Shops that turn valve bodies, brackets and other square, flat or irregular work on CNC lathes need a two-jaw power chuck with a through hole. The lathe's own hydraulic cylinder, behind the spindle, closes and opens it through a drawtube. Users cut the top jaws to suit each job and reset them from the front.

The chuck works two shifts a day in coolant and swarf and is greased once a shift. The drawtube can't be turned, so the setter must join the chuck to it from the front while the chuck hangs at the nose. He must also see where the jaws stand in their travel.

Volume is 600 a year, at a middle price. The maker is a workholding firm with turning, milling, gear cutting, welding, presses and grinding. Foundries, forges, moulders, spring makers, heat treaters and platers supply it.

| Target or limit | Value |
|---|---|
| Standing grip, both jaws added, 20 mm ahead of the face | at least 50 kN |
| Jaw travel, on diameter | at least 7.5 mm |
| Bar passed | 65 mm |
| Speed with a third of the rated grip left | 2,700 rpm with uncut jaws, 3,500 rpm with light ones |
| Jaw stock to cut away ahead of the screws | at least 35 mm |
| Swing | at most 300 mm |
| Spindle face to jaw front | at most 185 mm |
| Mass, mounted | at most 45 kg |

| Given interface | Sizes |
|---|---|
| Cylinder | pull 28.4 kN, stroke 25 mm |
| Spindle | A2-8, ISO 702-1: taper 139.719 mm, cone 16 mm high, six M16 on 171.4 mm; its bore passes only the drawtube |
| Drawtube | M85 x 2, male |
| Top jaws | serration 1.5 mm x 60°, slot 16 mm, M12 screws 30 mm apart |

The designer's answer:

### What 28.4 kN has to become

Each jaw gets half the pull, 14.2 kN, and must grip with at least 25 kN. The grip acts ahead of the face and the drive acts behind it, so the jaw also tips in its guide. Friction there costs grip. I check friction at 0.1 (fresh grease) and 0.15 (poor grease). Speed is the third load, because the jaws' own mass pulls them off the work.

### Wedge, lever and taper

| Choice | Taken | Rejected | Why it loses |
|---|---|---|---|
| Axial pull to radial grip | T-hooks in slanted grooves | Bell-crank levers | A lever could carry a counterweight. But 31 kN on a rounded nose 20 wide, radius 6, gives about 3,000 MPa of contact pressure; the wedge faces see about 180 MPa |
| Wedge angle | 12° | 8° | 3.75 mm a jaw needs 3.75 / tan 8° = 27 mm of pull; the cylinder has 25 |
| | | 18° | At friction 0.15 the grip falls to about 42 kN |
| Spindle taper | Separate adapter | Taper cut in the body | Its front opening is 135.5 across. A plunger that enters through it would have lips less than 3 mm thick at their roots |

At 12°, a plunger stroke of 20 moves each jaw 20 x tan 12° = 4.25 mm. With friction 0.1 the wedges give 28.4 / tan(12° + 5.7°) = 89 kN, or 44.5 kN a jaw. The ribs press on the ways with 37 kN in front and 51 kN behind, and lose about 9 kN. That leaves about 71 kN for both jaws. At friction 0.15, with the jaws shut, about 54 kN is left. I rate the chuck at 63 kN.

### Between the drawtube and the bolts

The wedge drive has little radial room. The M85 tube needs a nut, whose spigot is 92 across. The M16 holes start at radius 77.2. A plunger bore of 148 leaves 3.2 mm of wall to them.

Each hook has two wings, 34 wide overall and 10 thick, on a web 17.5 wide. The plunger's lips stand 22 apart, so each holds 6 mm of wing. At the shut end 23.5 mm of length still bears. Less the grease channels, 46.5 kN on about 260 mm² is 180 MPa, which calls for hardened faces.

The bolts stand in two groups of three, which leaves the jaws' line free. The body is 254 across. That leaves a 17 mm rim outside the 220 recess, the usual register at this size.

### Getting a hooked jaw into its guideway

The hook keeps the jaw from sliding in from the rim. It goes in through the plunger's bore and then outward. The ribs' corners swing at radius 50.8 and pass a 104 entry. Without the 3.5 bevels at their outer ends they would need 52.1 and stick.

The ways run right across the body, so cutter and wheel pass through. The jaw's neck and ribs each have 0.04 of play.

### Joining a tube that can't turn

The draw nut turns inside the plunger. Its flange is trapped between the plunger and a retaining ring, and six M8 screws carry the pull at 28.4 / 6 = 4.7 kN each. With the cover off, a key reaches the nut's four slots from the front. A sprung ball drops into one of twelve dimples, so each click moves the plunger 2 / 12 = 0.17 mm along the tube.

The plunger stops forward on the floor of the body's bore and rearward on a floor in the adapter. Drawn back, it stays 1 mm ahead of the spindle's cone. That sets the adapter's thickness at 26.

### Top jaws, and what speed takes away

The blank is 110 x 40 x 42, with 40 mm of stock ahead of the screw pockets. Two M12 screws and a T-nut press its teeth into the master jaw's.

The soft jaw with nut and screws is about 1.46 kg at radius 76; the master jaw is 1.2 kg at 82. Together that is 0.21 kg·m. At 3,000 rpm they pull outward with 0.21 x 314² = 20.7 kN of the 31.5 kN rated per jaw. A third is left, so 3,000 rpm is the working limit with uncut blanks at this setting. The chuck's top speed is 3,500 rpm, and that only for light jaws with their grip measured. The master jaw alone then pulls with 1.2 x 0.082 x 366.5² = 13.2 kN, which leaves 7.8 kN for soft jaw, nut and screws before the last third is touched. At 4,200 rpm it would pull with 1.2 x 0.082 x 440² = 19 kN and leave them 2 kN, too little even for jaws cut down.

### Swarf out, grease in

The cover's sleeve reaches into the plunger and still overlaps its collar by 4 mm when the jaws are shut. Two aprons lap over the jaws' inner ends with a gap of 0.27. A screwed plug closes the 75 hole and comes out for bar work, once the soft jaws are off or cut clear of it.

One nipple in each master jaw feeds the ribs and both faces of the hook. The hook's outlets lie 61.5 behind the face, where the plunger covers them throughout its stroke. A line on one jaw reads against three on the body: open, middle and shut.

### Materials and processes at 600 a year

Nearly every working face is cut and ground, so closed dies would save little. Blanks are plain rings, bars and flats.

| Piece | Material | Process | What it asks of the shape |
|---|---|---|---|
| Body | 42CrMo4, tempered | Forged ring turned, milled, induction hardened in the ways, ground | Open ways, wheel relief at the bore's floor |
| Master jaw | 20MnCr5 | Milled, broached, case hardened, ground | Round roots, faces a cutter reaches |
| Wedge plunger | 20MnCr5 | Forged ring turned, grooved, case hardened, ground | Grooves run right through |
| Adapter | 20MnCr5 | Forged ring turned, case hardened, ground | Taper open at both ends |
| Draw nut | 42CrMo4, tempered | Turned from hollow bar | Thread relief |
| Retaining ring | 42CrMo4 | Turned, slotted, hardened, ground | Screw heads sunk |
| T-nut | 42CrMo4 | Milled, hardened, neck ground | One constant section |
| Soft jaw | C45 | Milled, left soft | Flat tooth crests |
| Cover, plug | C45 | Turned, blackened | Thread reliefs |
| Detent spring | Spring steel | Coiled | Closed ends |

Cap screws (class 12.9), set screws, the 4.5 ball and the M6 grease nipples are bought.

### Order of assembly

1. Put each master jaw, with its grease way plugs, in from behind and slide it outward.
2. Join ring, nut, ball, spring, set screw and plunger, and lock the six screws.
3. Hold the jaws about 9.5 inward and push the plunger onto both hooks. The wedges drive the jaws out.
4. Screw on the adapter, then fit cover, plug and nipples.
5. At the lathe, take off the cover, join the nut to the tube, tighten the six M16 x 120 bolts and refit the cover.
6. Slide in the T-nuts and bolt on the soft jaws. They lap over the cover, so they go on last.

### Check against the brief

| Target | Verdict |
|---|---|
| Grip 50 kN | Met by calculation at friction 0.1: 71 kN. To be tested with poor grease: about 54 kN at 0.15 and shut, nearer 50 if the ribs bear over more than their ends, and with longer hooks perhaps below it |
| Travel 7.5 | Met: 8.5 in all, though its last part is not for gripping |
| Cylinder stroke 25 | Met: 20 |
| Bar 65 | Met: hole 75 |
| 2,700 rpm, uncut jaws | Met by calculation: about 40% of rated grip left with the jaws at their outermost setting; to be measured |
| 3,500 rpm, light jaws | To be tested on each jaw shape. The soft jaw with nut and screws must be cut to about half its mass times radius |
| Stock 35 | Met: 40 |
| Swing 300 | Met: 263 as set, 293 with the T-nuts at the slots' outer ends |
| Length 185 | Met: 165, which leaves 20 for longer hooks |
| Mass 45 kg | Met: 39.5 kg, which leaves 5.5 for the added length |
| Middle price | Not costed |
| Two shifts a day | Missed: up to about 730 MPa at the roots of wings and lips, where well below 700 is needed |
| Coolant and swarf | To be tested: the guideways are open at the rim |

Weak spots, of which I accept only the second:

- Local stress at the roots of wings and lips is estimated at up to about 730 MPa at the shut end, against 700 to 900 MPa that the case should bear. The last millimetres of stroke are not for gripping. This needs a fatigue test. A hook that breaks at speed lets the work fly, so this need is missed: before release hooks and plunger must bear over more length, with the worst stress well below 700 MPa, and pass that test. This costs some grip, length and mass. Still to be worked out are the length, the stress that it leaves and the grip with poor grease. Each 10 mm more thins the lips' rear ends by 10 x tan 12° = 2.1, as the bolts leave the plunger no room to grow. The model doesn't have this change: its hooks and plunger lips are the short ones.
- Full pull spreads the plunger behind its grooves, by an estimated 0.17. Its rim is eased there by up to 0.3, so only two lands of 65° guide it.
- There are no rubber seals. Close fits at the front and a greasing every shift hold swarf back, but beside the ribs a gap of (68 - 65) / 2 = 1.5 is open at the rim. That ways and wedges stay clean isn't shown: a run in coolant and swarf must show it before release, or the gaps need wipers.

design.py (build123d, millimetres) builds the pieces and their assembly, and ends with product, the parts list, where each made piece names the folder of its shop programs. Its other words: bodies: what moves as one, the first standing still; joints: a tree, each at 0 in the pose drawn; holds_by: the pair that keeps a setting, or hand, or load; stops: copies that meet at the end of a range; loops: pins that close a linkage; followers: pushed along until they touch; springs: their two ends; order: each copy with the way it comes from, and how far; show: about six seconds of the product at work; stands: false if it is held, hung or bolted down; mounted: what a wall, door or bench holds; spins: how it spins; along: threaded on before the wire is fixed; hosted: borne by the machine named in part_of; part_of: the larger machine; yearly: how many are made in a year; spec: the ratings, loads, sizes and flows of such a product.

FILE: design.py
"""Two-jaw through-hole wedge power chuck, 10 inch, for an A2-8 spindle nose.

The chuck's own frame: Z is the spindle axis, the body's face is z = 0, the jaws stand open along X.
"""
import math

from build123d import *


FIT = 0.04  # running play of ground faces
EDGE = 0.5  # small chamfers
LEAD = 1  # lead-in chamfers
HEAD_CHAMFER = 0.4  # clears the fillet under a loaded screw's head

# Body
BODY_D, BODY_L, RIM_CHAMFER = 254, 100, 1.5
RECESS_D, RECESS_DEEP = 220, 5  # mounting recess of a 10-inch power chuck
BORE_D, BORE_Z = 148, -34  # the plunger's bore and its floor
RUNOUT_W = 4  # relief for wheel and threading tool
ENTRY_D, ENTRY_Z = 104, -18.5  # room through which the jaws reach their ways
THROAT_D = 86
SEAT_Z = RECESS_DEEP - BODY_L
FACE_RINGS, FACE_RING_DEEP = (142, 200), 0.4
HOLE_ANGLES = (60, 120, 240, 300)  # work stops and cover screws
STOP_CIRCLE, STOP_THREAD, STOP_DEEP, STOP_SINK = 223, 10, 18, 11
EYE_THREAD, EYE_DEEP, EYE_Z = 12, 21, -45  # for a lifting eye
BOLT_CIRCLE, BOLT_ANGLES = 171.4, (60, 90, 120, 240, 270, 300)  # A2-8 nose
BOLT, BOLT_HOLE, BOLT_CBORE, BOLT_SEAT = (16, 120), 17, 25, 27  # 1.6 d goes into the spindle

# Guideways
WAY_W, WAY_RIB_W, WAY_KEEL_W = 43, 68, 37
RIB_FRONT, RIB_BACK, WAY_FLOOR = -19, -35, -39
LIP_CHAMFER = 1.5  # clears the round root of the jaw's rib
POCKET_W, POCKET_X, POCKET_Z = 22, 90, -80  # room for the hook's web

# Wedge drive
WEDGE_ANGLE, STROKE = 12, 20
SLOPE = math.tan(math.radians(WEDGE_ANGLE))
JAW_STROKE = STROKE * SLOPE
HOOK_X, HOOK_ROOT, HOOK_END = 44.5, -32, -79
HOOK_T, WEB_W, HOOK_LEAD = 10, 17.5, 1.5
WEB_TIP, WEB_ROOT, WEB_R = 72, 92, 10  # the web's back, which slants out to the keel
ROOT_R = 2  # fillets at the roots of web and neck
GROOVE_W, GROOVE_NECK, GROOVE_END_D = 36, 22, 10.2  # the plunger's T-grooves, with a round end beyond each side
RELIEF_X, RELIEF_R, RELIEF_IN = 78, 5.5, 2.5  # room in the jaw for the plunger's lips
MARK_X, MARK_L, MARK_DEEP = 112.5, 5, 0.3  # a line on the jaw is read against three on the body
MARKS = [MARK_X - k * JAW_STROKE / 2 for k in range(3)]  # open, mid-stroke, shut

# Master jaw; serration 1.5 x 60 degrees, slot 16 and M12 at 30, the metric standard of 10-inch jaws
JAW_IN, JAW_OUT, JAW_TOP, JAW_BOTTOM = 52.5, 126, 2.5, -38.5
RIB_W, KEEL_W, KEEL_R, END_BEVEL = 65, 34, 1, 3.5
UNDERCUT_R, UNDERCUT_DEEP = 2.5, 1  # round root of each rib, wide enough for the wheel
PITCH, TOOTH_DEEP, TOOTH_ANGLE = 1.5, 1.1, 60
FLANK = math.tan(math.radians(TOOTH_ANGLE / 2))
JAW_TEETH = round((JAW_OUT - JAW_IN) / PITCH)
SLOT_W, TEE_W, TEE_TOP, TEE_FLOOR, TEE_CHAMFER, TEE_R = 16, 24, -10.5, -19, 3, 0.5
TEE_HEAD = [(TEE_W / 2 - TEE_CHAMFER, TEE_FLOOR), (TEE_W / 2, TEE_FLOOR + TEE_CHAMFER), (TEE_W / 2, TEE_TOP)]
NIPPLE_Z, NIPPLE_CBORE, NIPPLE_SEAT = -28.5, 16, 13
NIPPLE_THREAD, NIPPLE_TAP, GREASE_D, GREASE_DEEP = 6, 8, 5, 46
CROSS_X, CROSS_D, STOPPER, STOPPER_TAP = 94, 4.2, (5, 4), 5.2  # plugged grease drilling
OUTLET_Y, OUTLET_D = 27.5, 2.5  # grease outlets on both faces of each rib
FEED_Z, FEED_D, FEED_R, WING_Y = -61.5, 5, 1.5, 14  # grease for both faces of the hook, under the plunger all through the stroke
CHANNEL_R, CHANNEL_DEEP, CHANNEL_IN, CHANNEL_OUT = 2.5, 0.5, 60, 114  # on each rib's front; blind, so that all outlets get their share
SLIT_D, SLIT_W, SLIT_IN, WING_SLIT = 16, 1.5, 88, 4  # sawn channels on each rib's back and each wing

# Soft jaw and T-nut
SOFT_L, SOFT_W, SOFT_H, SOFT_SLOT = 110, 40, 42, 5
SOFT_TEETH = int(SOFT_L / PITCH) + 2  # the outermost grooves give the end teeth their flanks
SOFT_IN = 20
SOFT_Z = JAW_TOP - 2 * TOOTH_DEEP + PITCH / 2 / FLANK  # flank on flank
SCREW_X, SCREW_PITCH = 65, 30  # the pair's middle, from the gripping end
JAW_SCREW, JAW_HOLE, JAW_CBORE, JAW_SEAT = (12, 35), 13, 19.5, 24
TNUT_L, TNUT_W, TNUT_HEAD, TNUT_H = 52, 23, 7.5, 24

# Cover and chip plug
COVER_D, COVER_T, COVER_FLATS, COVER_PLAY = 113, 10, 92, 0.2
COVER_CIRCLE, COVER_SCREW, COVER_HOLE, COVER_CBORE, COVER_SEAT = 97, (6, 12), 6.6, 11, 6.5
THROUGH_D, SLEEVE_D, SLEEVE_END = 75, 79.5, -53
HUB_D, APRON_W, APRON_Z, APRON_R = 82, WAY_W - 0.5, RIB_FRONT + 0.25, 5.5  # aprons lap over the jaws' inner ends and keep chips out
PLUG_D, PLUG_RIM, PLUG_PLAY, PLUG_EDGE = 83, 3, 0.1, 0.2
PLUG_L, PLUG_THREAD, PLUG_PITCH, PLUG_RELIEF = 13, 78, 1.5, 2.5  # screwed into the cover, M78 x 1.5
SOCKET_AF, SOCKET_DEEP, PILOT_D, PILOT_DEEP = 10.1, 6, 10.3, 8  # for the jaw screws' key

# Plunger, retaining ring, draw nut and detent
TAIL_Z = -84  # rear end of plunger and nut; drawn back, they stay 1 ahead of the spindle nose
PLUNGER_BORE, COLLAR_D, COLLAR_L = 80, 86, 5  # the collar stays over the cover's sleeve
EASE, EASE_SHIFT = 0.3, 0.65  # the rim is ground off centre behind each groove, where full pull spreads it by 0.17
RIM_GROOVE_Z, RIM_GROOVE_D, RIM_GROOVE_DEEP = -56, 4, 0.8  # leads spent grease from the wedges round to the guiding lands
RING_D, RING_Z, RING_T, RING_PLAY = 140, -69, 14.5, 0.1
RING_SLOT_W, RING_SLOT_Z, RING_SLOT_R = 38, HOOK_END - 0.5, 5.5
RING_CIRCLE, RING_ANGLES = 122, (45, 90, 135, 225, 270, 315)
RING_SCREW, RING_HOLE, RING_CBORE, RING_SEAT, RING_TAP = (8, 20), 9, 14, 8.5, 17
NUT_D, NUT_L, NUT_LIP, SPIGOT_D = 95, 30, 4, 92  # its spigot lies inside the plunger
NUT_Z = TAIL_Z + NUT_L
SPIGOT_L = NUT_Z - RING_Z
FLANGE_D, FLANGE_T, NUT_PLAY = 104, 6, 0.2
DRAW_THREAD, DRAW_PITCH = 85, 2  # drawtube M85 x 2
KEY_SLOTS, KEY_W, KEY_R = 4, 12, 40  # slots for the tubular key
DIMPLES, DIMPLE_D, DIMPLE_DEEP = 12, 4, 0.2
DETENT_ANGLE, DETENT_Z, DETENT_HOLE, DETENT_SCREW, DETENT_TAP = 60, -79, 5, (6, 6), 9
BALL_D, SPRING_D, SPRING_WIRE, SPRING_FREE, SPRING_L = 4.5, 4.5, 0.7, 16.5, 12.7  # the plunger's skirt keeps the screw from backing out
DRILL_POINT = 118
POINT = math.radians(DRILL_POINT / 2)
BALL_R = NUT_D / 2 - DIMPLE_DEEP - DIMPLE_D / 2 / math.tan(POINT) + BALL_D / 2 / math.sin(POINT)  # seated in a dimple

# Adapter for the A2-8 short taper (ISO 702-1)
ADAPTER_T, ADAPTER_PLAY = 26, 0.02  # thick enough to keep the drive out of the nose, which is 16 high
WELL_D, WELL_Z = BORE_D + 1, TAIL_Z - STROKE  # its floor is the plunger's rear stop
TAPER_D, TAPER_ANGLE = 139.719, 7.125
TAPER = math.tan(math.radians(TAPER_ANGLE))
BUTTON_D, BUTTON_DEEP, BUTTON_ANGLES = 24.25, 10, (0, 180)  # pocket for the drive button, and its twin for balance
ADAPTER_CIRCLE, ADAPTER_ANGLES, ADAPTER_TAP = 196, (15, 135, 255), 15
JACK_ANGLES = (75, 195, 315)  # threads in which its own screws jack it off
ADAPTER_SCREW, ADAPTER_HOLE, ADAPTER_CBORE, ADAPTER_SEAT = (8, 30), 9, 14, 9
NOSE_Z = SEAT_Z - ADAPTER_T

CORE = {5: 4.2, 6: 5, 8: 6.8, 10: 8.5, 12: 10.2}  # tap drills
PAST_THREAD = 4  # blind holes are drilled so much deeper than they are tapped
TOP = (Align.CENTER, Align.CENTER, Align.MAX)
FOOT = (Align.CENTER, Align.CENTER, Align.MIN)


def circle(d, angles):
    """Places (x, y) on a circle of holes."""
    return [(d / 2 * math.cos(math.radians(a)), d / 2 * math.sin(math.radians(a))) for a in angles]


def both_sides(half):
    """A symmetric outline from its right half."""
    return half + [(-u, v) for u, v in reversed(half)]


def rear(z):
    """The plane at z, seen from the spindle."""
    return Plane(origin=(0, 0, z), x_dir=(1, 0, 0), z_dir=(0, 0, -1))


def hook_x(z, across=0):
    """Radius of the wedge's inner face at z, or of a face so far outside it."""
    return HOOK_X + (HOOK_ROOT - z) * SLOPE + across / math.cos(math.radians(WEDGE_ANGLE))


WEDGE = Plane(origin=(HOOK_X, 0, HOOK_ROOT), x_dir=(0, 1, 0), z_dir=(-SLOPE, 0, 1))  # square to the wedge, its y inward
RELIEF_AT = (hook_x(HOOK_ROOT - RELIEF_R, HOOK_T + RELIEF_R - RELIEF_IN), HOOK_ROOT - RELIEF_R)
WING_END = [(hook_x(HOOK_END + k, HOOK_T) + k - HOOK_LEAD, HOOK_END + k) for k in (HOOK_LEAD, -HOOK_T)]  # the line of its lead-in, (x, z)
FEED_MOUTH, FEED_END = Vector(hook_x(FEED_Z), 0, FEED_Z), Vector(JAW_OUT - GREASE_DEEP, 0, NIPPLE_Z)
FEED = Plane(FEED_MOUTH, z_dir=FEED_MOUTH - FEED_END).offset(FEED_D)  # where the drill starts for the grease way
FEED_L = (FEED.origin - FEED_END).length
SLIT_OFF = SLIT_D / 2 - CHANNEL_DEEP  # the saw's axis from the face
SLITS = [(OUTLET_Y, [(x, RIB_BACK + FIT / 2 - SLIT_OFF) for x in (SLIT_IN, CHANNEL_OUT)]),  # y, and the ends (x, z) of that axis' path
         (WING_Y, [(hook_x(z, HOOK_T + SLIT_OFF), z) for z in [FEED_Z + SLIT_OFF * SLOPE + k * WING_SLIT / 2 for k in (-1, 1)]])]
DETENT = Rot(0, 0, DETENT_ANGLE) * Pos(0, 0, DETENT_Z) * Rot(0, 90, 0)  # its z points outward


def drilled(d, deep, thread=0, tapped=0):
    """What a drill of d leaves down from z = 0, and a tap after it."""
    with BuildPart() as hole:
        with BuildSketch(Plane.XZ):
            Polygon((0, 0), (0, -deep - d / 2 / math.tan(POINT)), (d / 2, -deep), (d / 2, 0), align=None)
        revolve(axis=Axis.Z)
        if thread:
            Cylinder(thread / 2, tapped, align=TOP)
    return hole.part


def tapped(thread, deep):
    return drilled(CORE[thread], deep + PAST_THREAD, thread, deep)


def serration(teeth):
    """A row of vee grooves about x = 0, their mouths on y = 0."""
    with BuildSketch() as row:
        with GridLocations(PITCH, 0, teeth, 1):
            Polygon((0, -TOOTH_DEEP), (TOOTH_DEEP * FLANK, 0), (-TOOTH_DEEP * FLANK, 0), align=None)
    return row.sketch


def mark():
    """An engraved line along y, about the origin."""
    with BuildPart() as line:
        with BuildSketch(Plane.XZ):
            RegularPolygon(MARK_DEEP, 4)
        extrude(amount=MARK_L, both=True)
    return line.part


def make_body():
    rim, recess, bore, cover = BODY_D / 2, RECESS_D / 2, BORE_D / 2, COVER_D / 2
    with BuildPart() as body:
        with BuildSketch(Plane.XZ):
            Polygon((THROAT_D / 2, -COVER_T), (cover, -COVER_T), (cover, -EDGE), (cover + EDGE, 0),
                    (rim - RIM_CHAMFER, 0), (rim, -RIM_CHAMFER), (rim, RIM_CHAMFER - BODY_L), (rim - RIM_CHAMFER, -BODY_L),
                    (recess + EDGE, -BODY_L), (recess, EDGE - BODY_L), (recess, SEAT_Z), (bore + EDGE, SEAT_Z), (bore, SEAT_Z + EDGE),
                    (bore, BORE_Z - RUNOUT_W), (bore + EDGE, BORE_Z - RUNOUT_W), (bore + EDGE, BORE_Z),
                    (ENTRY_D / 2, BORE_Z), (ENTRY_D / 2, ENTRY_Z), (THROAT_D / 2, ENTRY_Z), align=None)
            with Locations([(d / 2, 0) for d in FACE_RINGS]):
                RegularPolygon(FACE_RING_DEEP, 4, mode=Mode.SUBTRACT)
        revolve(axis=Axis.Z)
        with BuildSketch(Plane.YZ):  # both guideways, right across
            Polygon(*both_sides([(WAY_KEEL_W / 2, WAY_FLOOR), (WAY_KEEL_W / 2, RIB_BACK), (WAY_RIB_W / 2, RIB_BACK),
                                 (WAY_RIB_W / 2, RIB_FRONT), (WAY_W / 2 + LIP_CHAMFER, RIB_FRONT), (WAY_W / 2, RIB_FRONT + LIP_CHAMFER),
                                 (WAY_W / 2, -EDGE), (WAY_W / 2 + EDGE, 0)]), align=None)
        extrude(amount=rim, both=True, mode=Mode.SUBTRACT)
        with BuildSketch(Plane.XY.offset(POCKET_Z)):
            SlotCenterToCenter(2 * POCKET_X, POCKET_W)
        extrude(amount=WAY_FLOOR - POCKET_Z, mode=Mode.SUBTRACT)
        with Locations(circle(BOLT_CIRCLE, BOLT_ANGLES)):
            CounterBoreHole(BOLT_HOLE / 2, BOLT_CBORE / 2, BOLT_SEAT)
            with Locations((0, 0, -BOLT_SEAT)):
                CounterSinkHole(BOLT_HOLE / 2, BOLT_HOLE / 2 + HEAD_CHAMFER, counter_sink_angle=90)
        with Locations(circle(STOP_CIRCLE, HOLE_ANGLES)):
            add(tapped(STOP_THREAD, STOP_DEEP), mode=Mode.SUBTRACT)
            CounterSinkHole(STOP_THREAD / 2, STOP_SINK / 2, STOP_DEEP, counter_sink_angle=90)
        with Locations([(x, -WAY_W / 2) for x in MARKS]):
            add(mark(), mode=Mode.SUBTRACT)
        with Locations(circle(COVER_CIRCLE, HOLE_ANGLES)):
            Cylinder(COVER_SCREW[0] / 2, -ENTRY_Z, align=TOP, mode=Mode.SUBTRACT)
        with Locations(rear(SEAT_Z)), Locations([(x, -y) for x, y in circle(ADAPTER_CIRCLE, ADAPTER_ANGLES)]):
            add(tapped(ADAPTER_SCREW[0], ADAPTER_TAP), mode=Mode.SUBTRACT)
        with Locations(Plane((0, -rim, EYE_Z), z_dir=(0, -1, 0))):
            add(tapped(EYE_THREAD, EYE_DEEP), mode=Mode.SUBTRACT)
    return body.part


def channel(length, r):
    """What a ball mill leaves along x, about the origin."""
    with BuildPart() as path:
        with BuildSketch():
            SlotCenterToCenter(length, 2 * r)
            split(bisect_by=Plane.XZ)
        revolve(axis=Axis.X)
    return path.part


def lip_room():
    """What is milled out beside the hook's web, for one lip of the plunger."""
    with BuildPart() as room:
        with BuildSketch(Plane.XZ.offset(WEB_W / 2)) as outline:
            Polygon((RELIEF_AT[0], HOOK_ROOT), (hook_x(RELIEF_AT[1], HOOK_T), RELIEF_AT[1]), *WING_END,
                    (JAW_OUT, WING_END[1][1]), (JAW_OUT, JAW_BOTTOM), (RELIEF_X, JAW_BOTTOM), (RELIEF_X, HOOK_ROOT), align=None)
            fillet(outline.vertices().sort_by_distance((RELIEF_X, HOOK_ROOT))[0], RELIEF_R)
            with Locations(RELIEF_AT):
                Circle(RELIEF_R)
        extrude(amount=KEEL_W)
        fillet(room.edges().group_by(Axis.Y)[-1], ROOT_R)
    return room.part


def make_master_jaw():
    front, back, neck = RIB_FRONT - FIT / 2, RIB_BACK + FIT / 2, (WAY_W - FIT) / 2
    root, beside_web = neck - UNDERCUT_DEEP + UNDERCUT_R, lip_room()
    with BuildPart() as jaw:
        with BuildSketch(Plane.YZ.offset(HOOK_X)) as section:  # neck, ribs and keel
            Polygon(*both_sides([(KEEL_W / 2, JAW_BOTTOM), (KEEL_W / 2, back), (RIB_W / 2, back), (RIB_W / 2, front),
                                 (root, front), (neck, front + UNDERCUT_R), (neck, JAW_TOP)]), align=None)
            for corner in both_sides([(KEEL_W / 2, back)]):
                fillet(section.vertices().sort_by_distance(corner)[0], KEEL_R)
            with Locations(both_sides([(root, front + UNDERCUT_R)])):
                Circle(UNDERCUT_R, mode=Mode.SUBTRACT)
        extrude(amount=JAW_OUT - HOOK_X)
        with BuildSketch(Plane.XZ) as room:  # room for the plunger and for the cover's apron; the teeth
            with Locations((RELIEF_X, HOOK_ROOT)):
                Rectangle(RELIEF_X, -HOOK_END, align=Align.MAX)
            with Locations((JAW_IN, front)):
                Rectangle(JAW_IN, -HOOK_END, align=(Align.MAX, Align.MIN))
            fillet(room.vertices().sort_by_distance((RELIEF_X, HOOK_ROOT))[0], RELIEF_R)
            fillet(room.vertices().sort_by_distance((JAW_IN, front))[0], ROOT_R)
            with Locations(((JAW_IN + JAW_OUT) / 2, JAW_TOP)):
                add(serration(JAW_TEETH))
        extrude(amount=RIB_W, both=True, mode=Mode.SUBTRACT)
        with BuildSketch(Plane.XZ) as hook:
            Polygon((hook_x(HOOK_END + HOOK_LEAD), HOOK_END + HOOK_LEAD), (hook_x(HOOK_END) + HOOK_LEAD, HOOK_END), (WEB_TIP, HOOK_END),
                    (WEB_ROOT, JAW_BOTTOM), (JAW_OUT, JAW_BOTTOM), (JAW_OUT, HOOK_ROOT), (HOOK_X, HOOK_ROOT), align=None)
            fillet(hook.vertices().sort_by_distance((WEB_ROOT, JAW_BOTTOM))[0], WEB_R)
        extrude(amount=KEEL_W / 2, both=True)
        add([beside_web, beside_web.mirror(Plane.XZ)], mode=Mode.SUBTRACT)  # leaves the web, and a wing on each side
        with BuildSketch():  # the outer end follows the body's rim
            for side in (1, -1):
                Polygon(*[(JAW_OUT, side * KEEL_W / 2), (JAW_OUT, side * RIB_W / 2), (JAW_OUT - END_BEVEL, side * RIB_W / 2)][::side], align=None)
        extrude(amount=BODY_L, both=True, mode=Mode.SUBTRACT)
        with BuildSketch(Plane.YZ) as slot:  # T-slot
            Polygon(*both_sides([*TEE_HEAD, (SLOT_W / 2, TEE_TOP), (SLOT_W / 2, JAW_TOP)]), align=None)
            for corner in both_sides(TEE_HEAD[-1:]):
                fillet(slot.vertices().sort_by_distance(corner)[0], TEE_R)
        extrude(amount=JAW_OUT, mode=Mode.SUBTRACT)
        with Locations(Plane((MARK_X, -neck, JAW_TOP), x_dir=(1, 0, 0), z_dir=(0, -1, 0))):
            add(mark(), mode=Mode.SUBTRACT)
        with Locations(Plane((JAW_OUT, 0, NIPPLE_Z), z_dir=(1, 0, 0))):  # grease goes in here
            Cylinder(NIPPLE_CBORE / 2, NIPPLE_SEAT, align=TOP, mode=Mode.SUBTRACT)
            add(drilled(GREASE_D, GREASE_DEEP, NIPPLE_THREAD, NIPPLE_SEAT + NIPPLE_TAP), mode=Mode.SUBTRACT)
        with Locations(FEED):  # on to the hook's inner face, and across it
            add(drilled(FEED_D, FEED_L), mode=Mode.SUBTRACT)
        with Locations(Pos(FEED_MOUTH) * Rot(0, 0, 90)):
            add(channel(2 * WING_Y, FEED_R), mode=Mode.SUBTRACT)
        for side in (1, -1):
            with Locations(Plane((HOOK_X, side * WING_Y, FEED_Z), z_dir=(-1, 0, 0))):  # through each wing to the face that grips
                Cylinder(OUTLET_D / 2, RELIEF_X - HOOK_X, align=TOP, mode=Mode.SUBTRACT)
            with Locations(Plane((CROSS_X, side * RIB_W / 2, NIPPLE_Z), z_dir=(0, side, 0))):  # across to each rib, and through it
                add(drilled(CROSS_D, RIB_W / 2, STOPPER[0], STOPPER_TAP), mode=Mode.SUBTRACT)
            with Locations((CROSS_X, side * OUTLET_Y, front)):
                Cylinder(OUTLET_D / 2, front - back, align=TOP, mode=Mode.SUBTRACT)
            with Locations(((CHANNEL_IN + CHANNEL_OUT) / 2, side * OUTLET_Y, front + CHANNEL_R - CHANNEL_DEEP)):  # along the bearing faces
                add(channel(CHANNEL_OUT - CHANNEL_IN, CHANNEL_R), mode=Mode.SUBTRACT)
            for y, ends in SLITS:
                with BuildSketch(Plane.XZ.offset(side * y)):
                    SlotArc(Edge.make_line(*ends), SLIT_D)
                extrude(amount=SLIT_W / 2, both=True, mode=Mode.SUBTRACT)
    return jaw.part


def make_plunger():
    rim, bore, collar, seat, skirt = (BORE_D - FIT) / 2, PLUNGER_BORE / 2, COLLAR_D / 2, SPIGOT_D / 2 + NUT_PLAY, RING_D / 2
    top, floor = BORE_Z + COLLAR_L, NUT_Z + EDGE
    with BuildPart() as plunger:
        with BuildSketch(Plane.XZ) as section:
            Polygon((bore + EDGE, top), (bore, top - EDGE), (bore, floor), (seat, floor), (seat, RING_Z), (skirt, RING_Z), (skirt, TAIL_Z),
                    (rim - EDGE, TAIL_Z), (rim, TAIL_Z + EDGE), (rim, BORE_Z - LEAD), (rim - LEAD, BORE_Z),
                    (collar, BORE_Z), (collar, top - EDGE), (collar - EDGE, top), align=None)
            for corner in (seat, floor), (collar, BORE_Z):
                fillet(section.vertices().sort_by_distance(corner)[0], EDGE)
            with Locations((rim + RIM_GROOVE_D / 2 - RIM_GROOVE_DEEP, RIM_GROOVE_Z)):
                Circle(RIM_GROOVE_D / 2, mode=Mode.SUBTRACT)
        revolve(axis=Axis.Z)
        for side in (1, -1):  # only the lands between the grooves guide it
            with Locations((side * EASE_SHIFT, 0)):
                Cylinder(rim + EASE_SHIFT - EASE, BODY_L, align=TOP, mode=Mode.INTERSECT)
        with BuildSketch(WEDGE):  # a T-groove for each hook
            Polygon(*both_sides([(GROOVE_NECK / 2, -rim), (GROOVE_NECK / 2, -HOOK_T - FIT), (GROOVE_W / 2, -HOOK_T - FIT),
                                 (GROOVE_W / 2, FIT)]), align=None)
            with Locations(both_sides([(GROOVE_W / 2, -HOOK_T / 2)])):
                Circle(GROOVE_END_D / 2)
        groove = extrude(amount=BODY_L, both=True, mode=Mode.PRIVATE)
        with PolarLocations(0, 2):
            add(groove, mode=Mode.SUBTRACT)
        with Locations(rear(RING_Z)), Locations(circle(RING_CIRCLE, RING_ANGLES)):
            add(tapped(RING_SCREW[0], RING_TAP), mode=Mode.SUBTRACT)
    return plunger.part


def make_retaining_ring():
    rim, bore, seat = (RING_D - RING_PLAY) / 2, (NUT_D + NUT_PLAY) / 2, FLANGE_D / 2 + NUT_PLAY
    back, shoulder = RING_Z - RING_T, RING_Z - FLANGE_T - NUT_PLAY
    with BuildPart() as ring:
        with BuildSketch(Plane.XZ):
            Polygon((seat, RING_Z), (seat, shoulder), (bore + EDGE, shoulder), (bore, shoulder - EDGE), (bore, back),
                    (rim - EDGE, back), (rim, back + EDGE), (rim, RING_Z - LEAD), (rim - LEAD, RING_Z), align=None)
        revolve(axis=Axis.Z)
        with Locations((0, 0, shoulder)):  # the hooks' ends dip into it, and deeper outside the nut's shoulder
            Box(RING_D, RING_SLOT_W, RING_T, align=FOOT, mode=Mode.SUBTRACT)
        with BuildSketch(Plane.XY.offset(RING_SLOT_Z)):
            with PolarLocations((FLANGE_D + rim) / 2, 2):
                RectangleRounded(rim, RING_SLOT_W, RING_SLOT_R)
        extrude(amount=RING_T, mode=Mode.SUBTRACT)
        with Locations(rear(back)), Locations(circle(RING_CIRCLE, RING_ANGLES)):
            CounterBoreHole(RING_HOLE / 2, RING_CBORE / 2, RING_SEAT)
        with Locations(DETENT * Pos(0, 0, rim)):
            add(drilled(DETENT_HOLE, rim, DETENT_SCREW[0], DETENT_TAP), mode=Mode.SUBTRACT)
    return ring.part


def make_draw_nut():
    """Its front face is z = 0."""
    rim, spigot, flange, thread, bore = NUT_D / 2, SPIGOT_D / 2, FLANGE_D / 2, DRAW_THREAD / 2, THROUGH_D / 2
    back = -SPIGOT_L - FLANGE_T
    with BuildPart() as nut:
        with BuildSketch(Plane.XZ):
            Polygon((bore, 0), (bore, -NUT_LIP), (thread + EDGE, -NUT_LIP), (thread + EDGE, -NUT_LIP - RUNOUT_W),
                    (thread, -NUT_LIP - RUNOUT_W), (thread, EDGE - NUT_L), (thread + EDGE, -NUT_L), (rim - LEAD, -NUT_L), (rim, LEAD - NUT_L),
                    (rim, back), (flange - EDGE, back), (flange, back + EDGE), (flange, -SPIGOT_L - EDGE), (flange - EDGE, -SPIGOT_L),
                    (spigot, -SPIGOT_L), (spigot, -EDGE), (spigot - EDGE, 0), align=None)
        revolve(axis=Axis.Z)
        with BuildSketch():
            with PolarLocations(KEY_R - KEY_W / 2, KEY_SLOTS):
                Circle(KEY_W / 2)
        extrude(amount=-NUT_LIP, mode=Mode.SUBTRACT)
        with PolarLocations(0, DIMPLES), Locations(Pos(0, 0, -NUT_Z) * DETENT * Pos(0, 0, rim + 1)):
            add(drilled(DIMPLE_D, DIMPLE_DEEP + 1), mode=Mode.SUBTRACT)
    return nut.part


def make_adapter():
    rim, mouth, well = (RECESS_D - ADAPTER_PLAY) / 2, TAPER_D / 2, WELL_D / 2
    with BuildPart() as adapter:
        with BuildSketch(Plane.XZ) as section:
            Polygon((well, SEAT_Z), (well, WELL_Z), (mouth - (WELL_Z - NOSE_Z) * TAPER, WELL_Z), (mouth - LEAD * TAPER, NOSE_Z + LEAD),
                    (mouth + LEAD, NOSE_Z), (rim - LEAD, NOSE_Z), (rim, NOSE_Z + LEAD), (rim, SEAT_Z - LEAD), (rim - LEAD, SEAT_Z), align=None)
            fillet(section.vertices().sort_by_distance((well, WELL_Z))[0], EDGE)
        revolve(axis=Axis.Z)
        with Locations(circle(BOLT_CIRCLE, BOLT_ANGLES)):
            Hole(BOLT_HOLE / 2, -NOSE_Z)
        for angles, d in (ADAPTER_ANGLES, ADAPTER_HOLE), (JACK_ANGLES, ADAPTER_SCREW[0]):
            with Locations(rear(NOSE_Z)), Locations([(x, -y) for x, y in circle(ADAPTER_CIRCLE, angles)]):
                CounterBoreHole(d / 2, ADAPTER_CBORE / 2, ADAPTER_SEAT)
        with Locations(rear(NOSE_Z)), Locations(circle(BOLT_CIRCLE, BUTTON_ANGLES)):
            Cylinder(BUTTON_D / 2, BUTTON_DEEP, align=TOP, mode=Mode.SUBTRACT)
    return adapter.part


def make_cover():
    rim, sleeve, bore, seat, thread = (COVER_D - COVER_PLAY) / 2, SLEEVE_D / 2, THROUGH_D / 2, PLUG_D / 2, PLUG_THREAD / 2
    relief = -PLUG_L - EDGE
    with BuildPart() as cover:
        with BuildSketch(Plane.XY.offset(APRON_Z)) as hub:
            Circle(HUB_D / 2)
            Rectangle(COVER_FLATS, APRON_W)
            fillet(hub.vertices().filter_by(lambda corner: abs(corner.X) < HUB_D / 2), APRON_R)
        extrude(amount=-COVER_T - APRON_Z)
        with BuildSketch(Plane.XZ):  # flange and sleeve
            Polygon((0, 0), (0, SLEEVE_END), (sleeve - EDGE, SLEEVE_END), (sleeve, SLEEVE_END + EDGE), (sleeve, -COVER_T),
                    (rim - EDGE, -COVER_T), (rim, EDGE - COVER_T), (rim, -EDGE), (rim - EDGE, 0), align=None)
        revolve(axis=Axis.Z)
        with BuildSketch(Plane.XZ):  # the plug's seat and thread, and the through hole
            Polygon((0, 0), (0, SLEEVE_END), (bore + EDGE, SLEEVE_END), (bore, SLEEVE_END + EDGE), (bore, relief - PLUG_RELIEF),
                    (thread + PLUG_PLAY, relief - PLUG_RELIEF), (thread + PLUG_PLAY, relief), (thread, relief), (thread, -PLUG_RIM),
                    (seat, -PLUG_RIM), (seat, 0), align=None)
        revolve(axis=Axis.Z, mode=Mode.SUBTRACT)
        Box(COVER_FLATS, COVER_D, -SLEEVE_END, align=TOP, mode=Mode.INTERSECT)  # flats for the jaws
        with Locations(circle(COVER_CIRCLE, HOLE_ANGLES)):
            CounterBoreHole(COVER_HOLE / 2, COVER_CBORE / 2, COVER_SEAT)
    return cover.part


def make_chip_plug():
    rim, thread, neck, relief = PLUG_D / 2 - PLUG_PLAY, PLUG_THREAD / 2, THROUGH_D / 2, -PLUG_RIM - PLUG_RELIEF
    with BuildPart() as plug:
        with BuildSketch(Plane.XZ):
            Polygon((0, 0), (0, -PLUG_L), (thread - LEAD, -PLUG_L), (thread, LEAD - PLUG_L), (thread, relief), (neck, relief), (neck, -PLUG_RIM),
                    (rim - EDGE, -PLUG_RIM), (rim, EDGE - PLUG_RIM), (rim, -PLUG_EDGE), (rim - PLUG_EDGE, 0), align=None)
        revolve(axis=Axis.Z)
        add(drilled(PILOT_D, PILOT_DEEP), mode=Mode.SUBTRACT)
        with BuildSketch():
            RegularPolygon(SOCKET_AF / 2, 6, major_radius=False)
        extrude(amount=-SOCKET_DEEP, mode=Mode.SUBTRACT)
    return plug.part


def make_soft_jaw():
    """From its gripping end at x = 0, on the crests of its teeth."""
    with BuildPart() as jaw:
        with BuildSketch(Plane.XZ):
            Rectangle(SOFT_L, SOFT_H, align=Align.MIN)
            with Locations((SOFT_L / 2, 0)):
                add(serration(SOFT_TEETH), rotation=180, mode=Mode.SUBTRACT)
        extrude(amount=SOFT_W / 2, both=True)
        chamfer(jaw.edges().group_by(Axis.Z)[-1], EDGE)
        Box(2 * SOFT_L, SLOT_W, SOFT_SLOT, align=FOOT, mode=Mode.SUBTRACT)
        with Locations((SCREW_X, 0, SOFT_H)), GridLocations(SCREW_PITCH, 0, 2, 1):
            CounterBoreHole(JAW_HOLE / 2, JAW_CBORE / 2, JAW_SEAT)
            with Locations((0, 0, -JAW_SEAT)):
                CounterSinkHole(JAW_HOLE / 2, JAW_HOLE / 2 + HEAD_CHAMFER, counter_sink_angle=90)
    return jaw.part


def make_t_nut():
    """Its shoulders are z = 0."""
    neck, head, top = (SLOT_W - FIT) / 2, TNUT_W / 2, TNUT_H - TNUT_HEAD
    with BuildPart() as nut:
        with BuildSketch(Plane.YZ):
            Polygon(*both_sides([(head - TEE_CHAMFER, -TNUT_HEAD), (head, TEE_CHAMFER - TNUT_HEAD), (head, 0), (neck, 0),
                                 (neck, top - EDGE), (neck - EDGE, top)]), align=None)
        extrude(amount=TNUT_L / 2, both=True)
        with BuildSketch():  # lead-ins at the neck's four corners
            with GridLocations(TNUT_L, 2 * neck, 2, 2):
                RegularPolygon(LEAD, 4)
        extrude(amount=top, mode=Mode.SUBTRACT)
        with GridLocations(SCREW_PITCH, 0, 2, 1):
            Hole(JAW_SCREW[0] / 2)
    return nut.part


def make_detent_spring():
    with BuildPart() as spring:
        Cylinder(SPRING_D / 2, SPRING_L, align=FOOT)
        Hole(SPRING_D / 2 - SPRING_WIRE)
    return spring.part


# Bought parts
CAP_HEADS = {6: (10, 5), 8: (13, 6), 12: (18, 10), 16: (24, 14)}  # ISO 4762: head, key
GREASE_NIPPLE_D = 6  # thread, major diameter
GREASE_NIPPLE_DEEP = 5.5  # length of the thread
GREASE_NIPPLE_AF = 7  # hexagon, across flats
GREASE_NIPPLE_BODY = 3  # height of the hexagon
GREASE_NIPPLE_ANGLE = 0  # the head's lean from the thread's axis
GREASE_NIPPLE_Z = 3  # height at which the head's axis leaves the thread's
GREASE_NIPPLE_OUT = 0  # along the head's axis to its foot
GREASE_NIPPLE_HEAD = 6.5  # diameter of the head's bead, which the coupler grips


def make_cap_screw(d, length):
    head, key = CAP_HEADS[d]
    with BuildPart() as screw:
        Cylinder(head / 2, d, align=FOOT)
        chamfer(screw.edges().sort_by(Axis.Z)[-1], d / 12)
        Cylinder(d / 2, length, align=TOP)
        chamfer(screw.edges().sort_by(Axis.Z)[0], 0.6)
        with BuildSketch(Plane.XY.offset(d)):
            RegularPolygon(key / 2, 6, major_radius=False)
        extrude(amount=-0.55 * d, mode=Mode.SUBTRACT)
    return screw.part


def make_set_screw(d, length):
    with BuildPart() as screw:
        Cylinder(d / 2, length, align=TOP)
        chamfer(screw.edges().sort_by(Axis.Z)[0], 0.6)
        with BuildSketch():
            RegularPolygon(d / 4, 6, major_radius=False)
        extrude(amount=-0.4 * d, mode=Mode.SUBTRACT)
    return screw.part


def make_grease_nipple_nipple():
    lean = math.radians(GREASE_NIPPLE_ANGLE)
    along = (math.sin(lean), 0, math.cos(lean))
    with BuildPart() as nipple:
        Cylinder(GREASE_NIPPLE_D / 2, GREASE_NIPPLE_DEEP, align=(Align.CENTER, Align.CENTER, Align.MAX))
        chamfer(nipple.edges().group_by(Axis.Z)[0], 0.6)
        with BuildSketch():
            RegularPolygon(GREASE_NIPPLE_AF / 2, 6, major_radius=False, rotation=30)  # a flat faces +x
        extrude(amount=GREASE_NIPPLE_BODY)
        with BuildSketch(Plane(origin=(0, 0, GREASE_NIPPLE_Z), x_dir=(along[2], 0, -along[0]), z_dir=(0, -1, 0))):  # half the head
            f = GREASE_NIPPLE_OUT
            Polygon((0, 0), (3, 0), (3, f), (2.45, f + 1.4), (2.45, f + 2.8), (GREASE_NIPPLE_HEAD / 2, f + 3.8), (GREASE_NIPPLE_HEAD / 2, f + 4.9), (1.6, f + 7.5), (0, f + 7.5), align=None)
        revolve(axis=Axis((0, 0, GREASE_NIPPLE_Z), along))
        with Locations(Plane(origin=(0, 0, GREASE_NIPPLE_Z), x_dir=(along[2], 0, -along[0]), z_dir=along).offset(GREASE_NIPPLE_OUT + 7.5)):
            Cylinder(1, 1, mode=Mode.SUBTRACT)
            with Locations((0, 0, -0.9)):
                Sphere(0.9)  # the ball that closes it
        with Locations((0, 0, -GREASE_NIPPLE_DEEP)):
            Cylinder(1.25, GREASE_NIPPLE_DEEP + GREASE_NIPPLE_Z, align=(Align.CENTER, Align.CENTER, Align.MIN), mode=Mode.SUBTRACT)
    return nipple.part


def make_ball():
    with BuildPart() as ball:
        Sphere(BALL_D / 2)
    return ball.part


CHUCK = Pos(0, 0, BODY_D / 2) * Rot(90, 0, 0)  # the spindle axis lies level, the face looks to -y
SIDES = [CHUCK, CHUCK * Rot(0, 0, 180)]
FLIP = Rot(180, 0, 0)
SPRING_R = BALL_R + BALL_D / 2

if __name__ == "__main__":
    master_jaw, soft_jaw, t_nut, nipple = make_master_jaw(), make_soft_jaw(), make_t_nut(), make_grease_nipple_nipple()
    bolt, jaw_screw, cover_screw = make_cap_screw(*BOLT), make_cap_screw(*JAW_SCREW), make_cap_screw(*COVER_SCREW)
    ring_screw, adapter_screw, stopper = make_cap_screw(*RING_SCREW), make_cap_screw(*ADAPTER_SCREW), make_set_screw(*STOPPER)
    jaw_screws = [Pos(SOFT_IN + SCREW_X + k * SCREW_PITCH / 2, 0, SOFT_Z + SOFT_H - JAW_SEAT) for k in (-1, 1)]
    stoppers = [Pos(CROSS_X, k * RIB_W / 2, NIPPLE_Z) * Rot(-90 * k, 0, 0) for k in (-1, 1)]
    assembly = Compound(children=[
        CHUCK * make_body(),  # Body-1
        *[side * master_jaw for side in SIDES],  # Master jaw
        *[side * Pos(SOFT_IN, 0, SOFT_Z) * soft_jaw for side in SIDES],  # Soft jaw
        *[side * Pos(SOFT_IN + SCREW_X, 0, TEE_TOP) * t_nut for side in SIDES],  # T-nut
        *[side * place * jaw_screw for side in SIDES for place in jaw_screws],  # Jaw screw
        *[side * Pos(JAW_OUT - NIPPLE_SEAT, 0, NIPPLE_Z) * Rot(0, 90, 0) * nipple for side in SIDES],  # Grease nipple
        *[side * place * stopper for side in SIDES for place in stoppers],  # Grease way plug
        CHUCK * make_plunger(),  # Wedge plunger-1
        CHUCK * Pos(0, 0, NUT_Z) * make_draw_nut(),  # Draw nut-1
        CHUCK * make_retaining_ring(),  # Retaining ring-1
        *[CHUCK * Pos(x, y, RING_Z - RING_T + RING_SEAT) * FLIP * ring_screw for x, y in circle(RING_CIRCLE, RING_ANGLES)],  # Ring screw
        CHUCK * DETENT * Pos(0, 0, BALL_R) * make_ball(),  # Detent ball-1
        CHUCK * DETENT * Pos(0, 0, SPRING_R) * make_detent_spring(),  # Detent spring-1
        CHUCK * DETENT * Pos(0, 0, SPRING_R + SPRING_L + DETENT_SCREW[1]) * make_set_screw(*DETENT_SCREW),  # Detent screw-1
        CHUCK * make_adapter(),  # Adapter-1
        *[CHUCK * Pos(x, y, NOSE_Z + ADAPTER_SEAT) * FLIP * adapter_screw for x, y in circle(ADAPTER_CIRCLE, ADAPTER_ANGLES)],  # Adapter screw
        *[CHUCK * Pos(x, y, -BOLT_SEAT) * bolt for x, y in circle(BOLT_CIRCLE, BOLT_ANGLES)],  # Mounting bolt
        CHUCK * make_cover(),  # Cover-1
        *[CHUCK * Pos(x, y, -COVER_SEAT) * cover_screw for x, y in circle(COVER_CIRCLE, HOLE_ANGLES)],  # Cover screw
        CHUCK * make_chip_plug(),  # Chip plug-1
    ])


def at(x, y, z, frame=CHUCK):
    return list((frame * Pos(x, y, z)).position)


def copies(name, *numbers):
    return [f"{name}-{n}" for n in numbers]


def screw(standard, size):
    return {"bought": f"{standard} M{size[0]}x{size[1]}", "finish": "blackened steel"}


FRONT, BACK = [0, -1, 0], [0, 1, 0]
JAWS = [(1, 1), (2, -1)]  # number, and its side along x
ENTRY_X = (HOOK_X + JAW_OUT - END_BEVEL) / 2  # a jaw's ribs pass the entry so far inward
DETENT_WAY = list(Plane(CHUCK * DETENT).z_dir)
PULL, GRIP = 28400, 63000  # N, rated at rest
TOP_RPM = 3500  # only for light top jaws with their grip measured: cut to about half their mass times radius, they leave a third of the grip
WORKING_RPM = 3000  # the limit for cutting with uncut soft jaws: a third of the grip is left without any help from friction in ways and wedges

product = {
    "name": "Two-jaw hydraulic power chuck, 10 inch, A2-8",
    "yearly": 600,
    "part_of": "CNC lathe",
    "stands": False,
    "mounted": ["Adapter-1", *copies("Mounting bolt", *range(1, 7))],
    "pieces": {
        "Body": {"folder": "body", "material": "alloy steel 42CrMo4", "finish": "ground steel"},
        "Master jaw": {"folder": "master_jaw", "material": "case-hardening steel 20MnCr5", "finish": "ground steel"},
        "Soft jaw": {"folder": "soft_jaw", "material": "steel C45", "finish": "steel"},
        "T-nut": {"folder": "t_nut", "material": "alloy steel 42CrMo4", "finish": "blackened steel"},
        "Wedge plunger": {"folder": "plunger", "material": "case-hardening steel 20MnCr5", "finish": "ground steel"},
        "Draw nut": {"folder": "draw_nut", "material": "alloy steel 42CrMo4", "finish": "steel",
                     "threads": [{"male": False, "d": DRAW_THREAD, "pitch": DRAW_PITCH, "from": [0, 0, -NUT_L], "to": [0, 0, -NUT_LIP - RUNOUT_W]}]},
        "Retaining ring": {"folder": "retaining_ring", "material": "alloy steel 42CrMo4", "finish": "ground steel"},
        "Adapter": {"folder": "adapter", "material": "case-hardening steel 20MnCr5", "finish": "ground steel"},
        "Cover": {"folder": "cover", "material": "steel C45", "finish": "blackened steel",
                  "threads": [{"male": False, "d": PLUG_THREAD, "pitch": PLUG_PITCH, "from": [0, 0, -PLUG_RIM], "to": [0, 0, -PLUG_L - EDGE]}]},
        "Chip plug": {"folder": "chip_plug", "material": "steel C45", "finish": "blackened steel",
                      "threads": [{"male": True, "d": PLUG_THREAD, "pitch": PLUG_PITCH, "from": [0, 0, -PLUG_L], "to": [0, 0, -PLUG_RIM - PLUG_RELIEF]}]},
        "Detent spring": {"folder": "detent_spring", "material": "spring steel", "finish": "steel"},
        # cap screws are class 12.9; ring screws and grease way plugs go in with thread locker
        "Mounting bolt": {**screw("ISO4762", BOLT), "hosted": True},
        "Jaw screw": screw("ISO4762", JAW_SCREW),
        "Ring screw": screw("ISO4762", RING_SCREW),
        "Adapter screw": screw("ISO4762", ADAPTER_SCREW),
        "Cover screw": screw("ISO4762", COVER_SCREW),
        "Detent screw": screw("ISO4026", DETENT_SCREW),
        "Grease way plug": screw("ISO4026", STOPPER),
        "Detent ball": {"bought": f"BALL {BALL_D}"},
        "Grease nipple": {"bought": "grease nipple M6, DIN 71412 A, straight", "material": "zinc steel", "finish": "zinc steel", "grams": 3.1,
                          "threads": [{"male": True, "d": NIPPLE_THREAD, "pitch": 1, "from": [0, 0, -5.5], "to": [0, 0, 0]}]},
    },
    "bodies": {
        "body": ["Body-1"],
        "plunger": ["Wedge plunger-1", "Retaining ring-1", "Detent screw-1", "Detent spring-1", *copies("Ring screw", *range(1, 7))],
        "nut": ["Draw nut-1"],
        "ball": ["Detent ball-1"],
        **{f"jaw {n}": [f"Master jaw-{n}", f"Soft jaw-{n}", f"T-nut-{n}", f"Grease nipple-{n}",
                        *copies("Jaw screw", 2 * n - 1, 2 * n), *copies("Grease way plug", 2 * n - 1, 2 * n)] for n, _ in JAWS},
    },
    "joints": [
        # the lathe's cylinder moves and holds the plunger through its drawtube, and the work ends the stroke
        {"name": "draw", "type": "slide", "on": "body", "moves": "plunger", "at": at(0, 0, RING_Z), "axis": BACK, "range": [0, STROKE]},
        *[{"name": f"close {n}", "type": "slide", "on": "body", "moves": f"jaw {n}", "at": at(side * ENTRY_X, 0, HOOK_ROOT),
           "axis": [-side, 0, 0], "range": [0, JAW_STROKE]} for n, side in JAWS],
        {"name": "set", "type": "hinge", "on": "plunger", "moves": "nut", "at": at(0, 0, RING_Z), "axis": BACK,
         "holds_by": ["Detent ball-1", "Draw nut-1"]},
        {"name": "click", "type": "slide", "on": "plunger", "moves": "ball", "at": at(0, 0, BALL_R, CHUCK * DETENT), "axis": DETENT_WAY,
         "range": [0, (NUT_D + BALL_D) / 2 - BALL_R]},
    ],
    "loops": [{"between": ["plunger", f"jaw {n}"], "type": "slot", "at": at(side * hook_x(RING_Z, HOOK_T / 2), 0, RING_Z),
               "axis": [0, 0, 1], "along": [side * SLOPE, 1, 0]} for n, side in JAWS],
    "followers": [{"joint": "click", "between": ["Detent ball-1", "Draw nut-1"], "toward": -1}],
    "springs": [{"copy": "Detent spring-1", "from": ["ball", at(0, 0, SPRING_R, CHUCK * DETENT)],
                 "to": ["plunger", at(0, 0, SPRING_R + SPRING_L, CHUCK * DETENT)]}],
    "stops": [{"joint": "draw", "at": 0, "between": ["Wedge plunger-1", "Body-1"]},
              {"joint": "draw", "at": STROKE, "between": ["Wedge plunger-1", "Adapter-1"]}],
    "order": [
        {"put": ["Body-1"]},
        *[step for n, side in JAWS for step in (
            {"group": f"master {n}", "steps": [
                {"put": [f"Master jaw-{n}"]},
                {"put": [f"Grease way plug-{2 * n - 1}"], "from": [0, 0, -side], "travel": 10},
                {"put": [f"Grease way plug-{2 * n}"], "from": [0, 0, side], "travel": 10}]},
            {"put": [f"@master {n}"], "path": [[-side * ENTRY_X, 0, 0], [0, BODY_L + 10, 0]]})],
        {"group": "drive", "steps": [
            {"put": ["Retaining ring-1"]},
            {"put": ["Draw nut-1"], "from": FRONT, "travel": 40},
            *[{"put": [f"Detent {name}-1"], "from": DETENT_WAY, "travel": 30} for name in ("ball", "spring", "screw")],
            {"put": ["Wedge plunger-1"], "from": FRONT, "travel": 35},
            {"put": copies("Ring screw", *range(1, 7)), "from": BACK, "travel": 40}]},
        {"put": ["@drive"], "from": BACK, "travel": 75},  # the jaws start inward, and the wedges push them open as it goes in
        {"put": ["Adapter-1"], "from": BACK, "travel": 20},
        {"put": copies("Adapter screw", 1, 2, 3), "from": BACK, "travel": 45},
        {"put": copies("Mounting bolt", *range(1, 7)), "from": FRONT, "travel": 155},
        {"put": ["Cover-1"], "from": FRONT, "travel": 65},
        {"put": copies("Cover screw", 1, 2, 3, 4), "from": FRONT, "travel": 25},
        {"put": ["Chip plug-1"], "from": FRONT, "travel": 20},
        *[step for n, side in JAWS for step in (
            {"put": [f"Grease nipple-{n}"], "from": [side, 0, 0], "travel": 25},
            {"put": [f"T-nut-{n}"], "from": [side, 0, 0], "travel": 75},
            {"put": [f"Soft jaw-{n}"], "from": FRONT, "travel": 15},
            {"put": copies("Jaw screw", 2 * n - 1, 2 * n), "from": FRONT, "travel": 65})],
    ],
    "spins": {"axis": FRONT, "at": at(0, 0, NOSE_Z)},  # not by itself: the lathe's spindle turns it
    "show": [{"move": {"draw": STROKE}, "seconds": 1.5}, {"move": {"spin": 720}, "seconds": 3}, {"move": {"draw": 0}, "seconds": 1.5}],
    "spec": {
        "size": [2 * (SOFT_IN + SOFT_L), None, BODY_D],
        "grams": 39500,
        "rpm": TOP_RPM,
        "working_rpm": WORKING_RPM,
        "mates": [["Adapter-1", "A2-8 chuck"], ["Body-1", "power chuck 10 in"], ["Master jaw-1", "jaw 10 in"], ["Draw nut-1", "M85x2"]],
        "flows": [{"of": "grease", "in": at(side * (JAW_OUT - NIPPLE_SEAT - NIPPLE_TAP), 0, NIPPLE_Z),
                   "out": at(side * hook_x(FEED_Z, HOOK_T - 1), y, FEED_Z)} for _, side in JAWS for y in (WING_Y, -WING_Y)],
        "work": [{"drive": "draw", "by": "fluid", "out": "close 1", "travel": JAW_STROKE, "newtons": GRIP, "rated": PULL}],  # both jaws added
        "loads": [{"on": "Draw nut-1", "newtons": PULL, "way": BACK, "at": at(0, 0, NUT_Z - NUT_L / 2)},
                  *[{"on": f"Soft jaw-{n}", "newtons": GRIP / 2, "way": [side, 0, 0], "at": at(side * SOFT_IN, 0, SOFT_H / 2)} for n, side in JAWS]],
    },
}
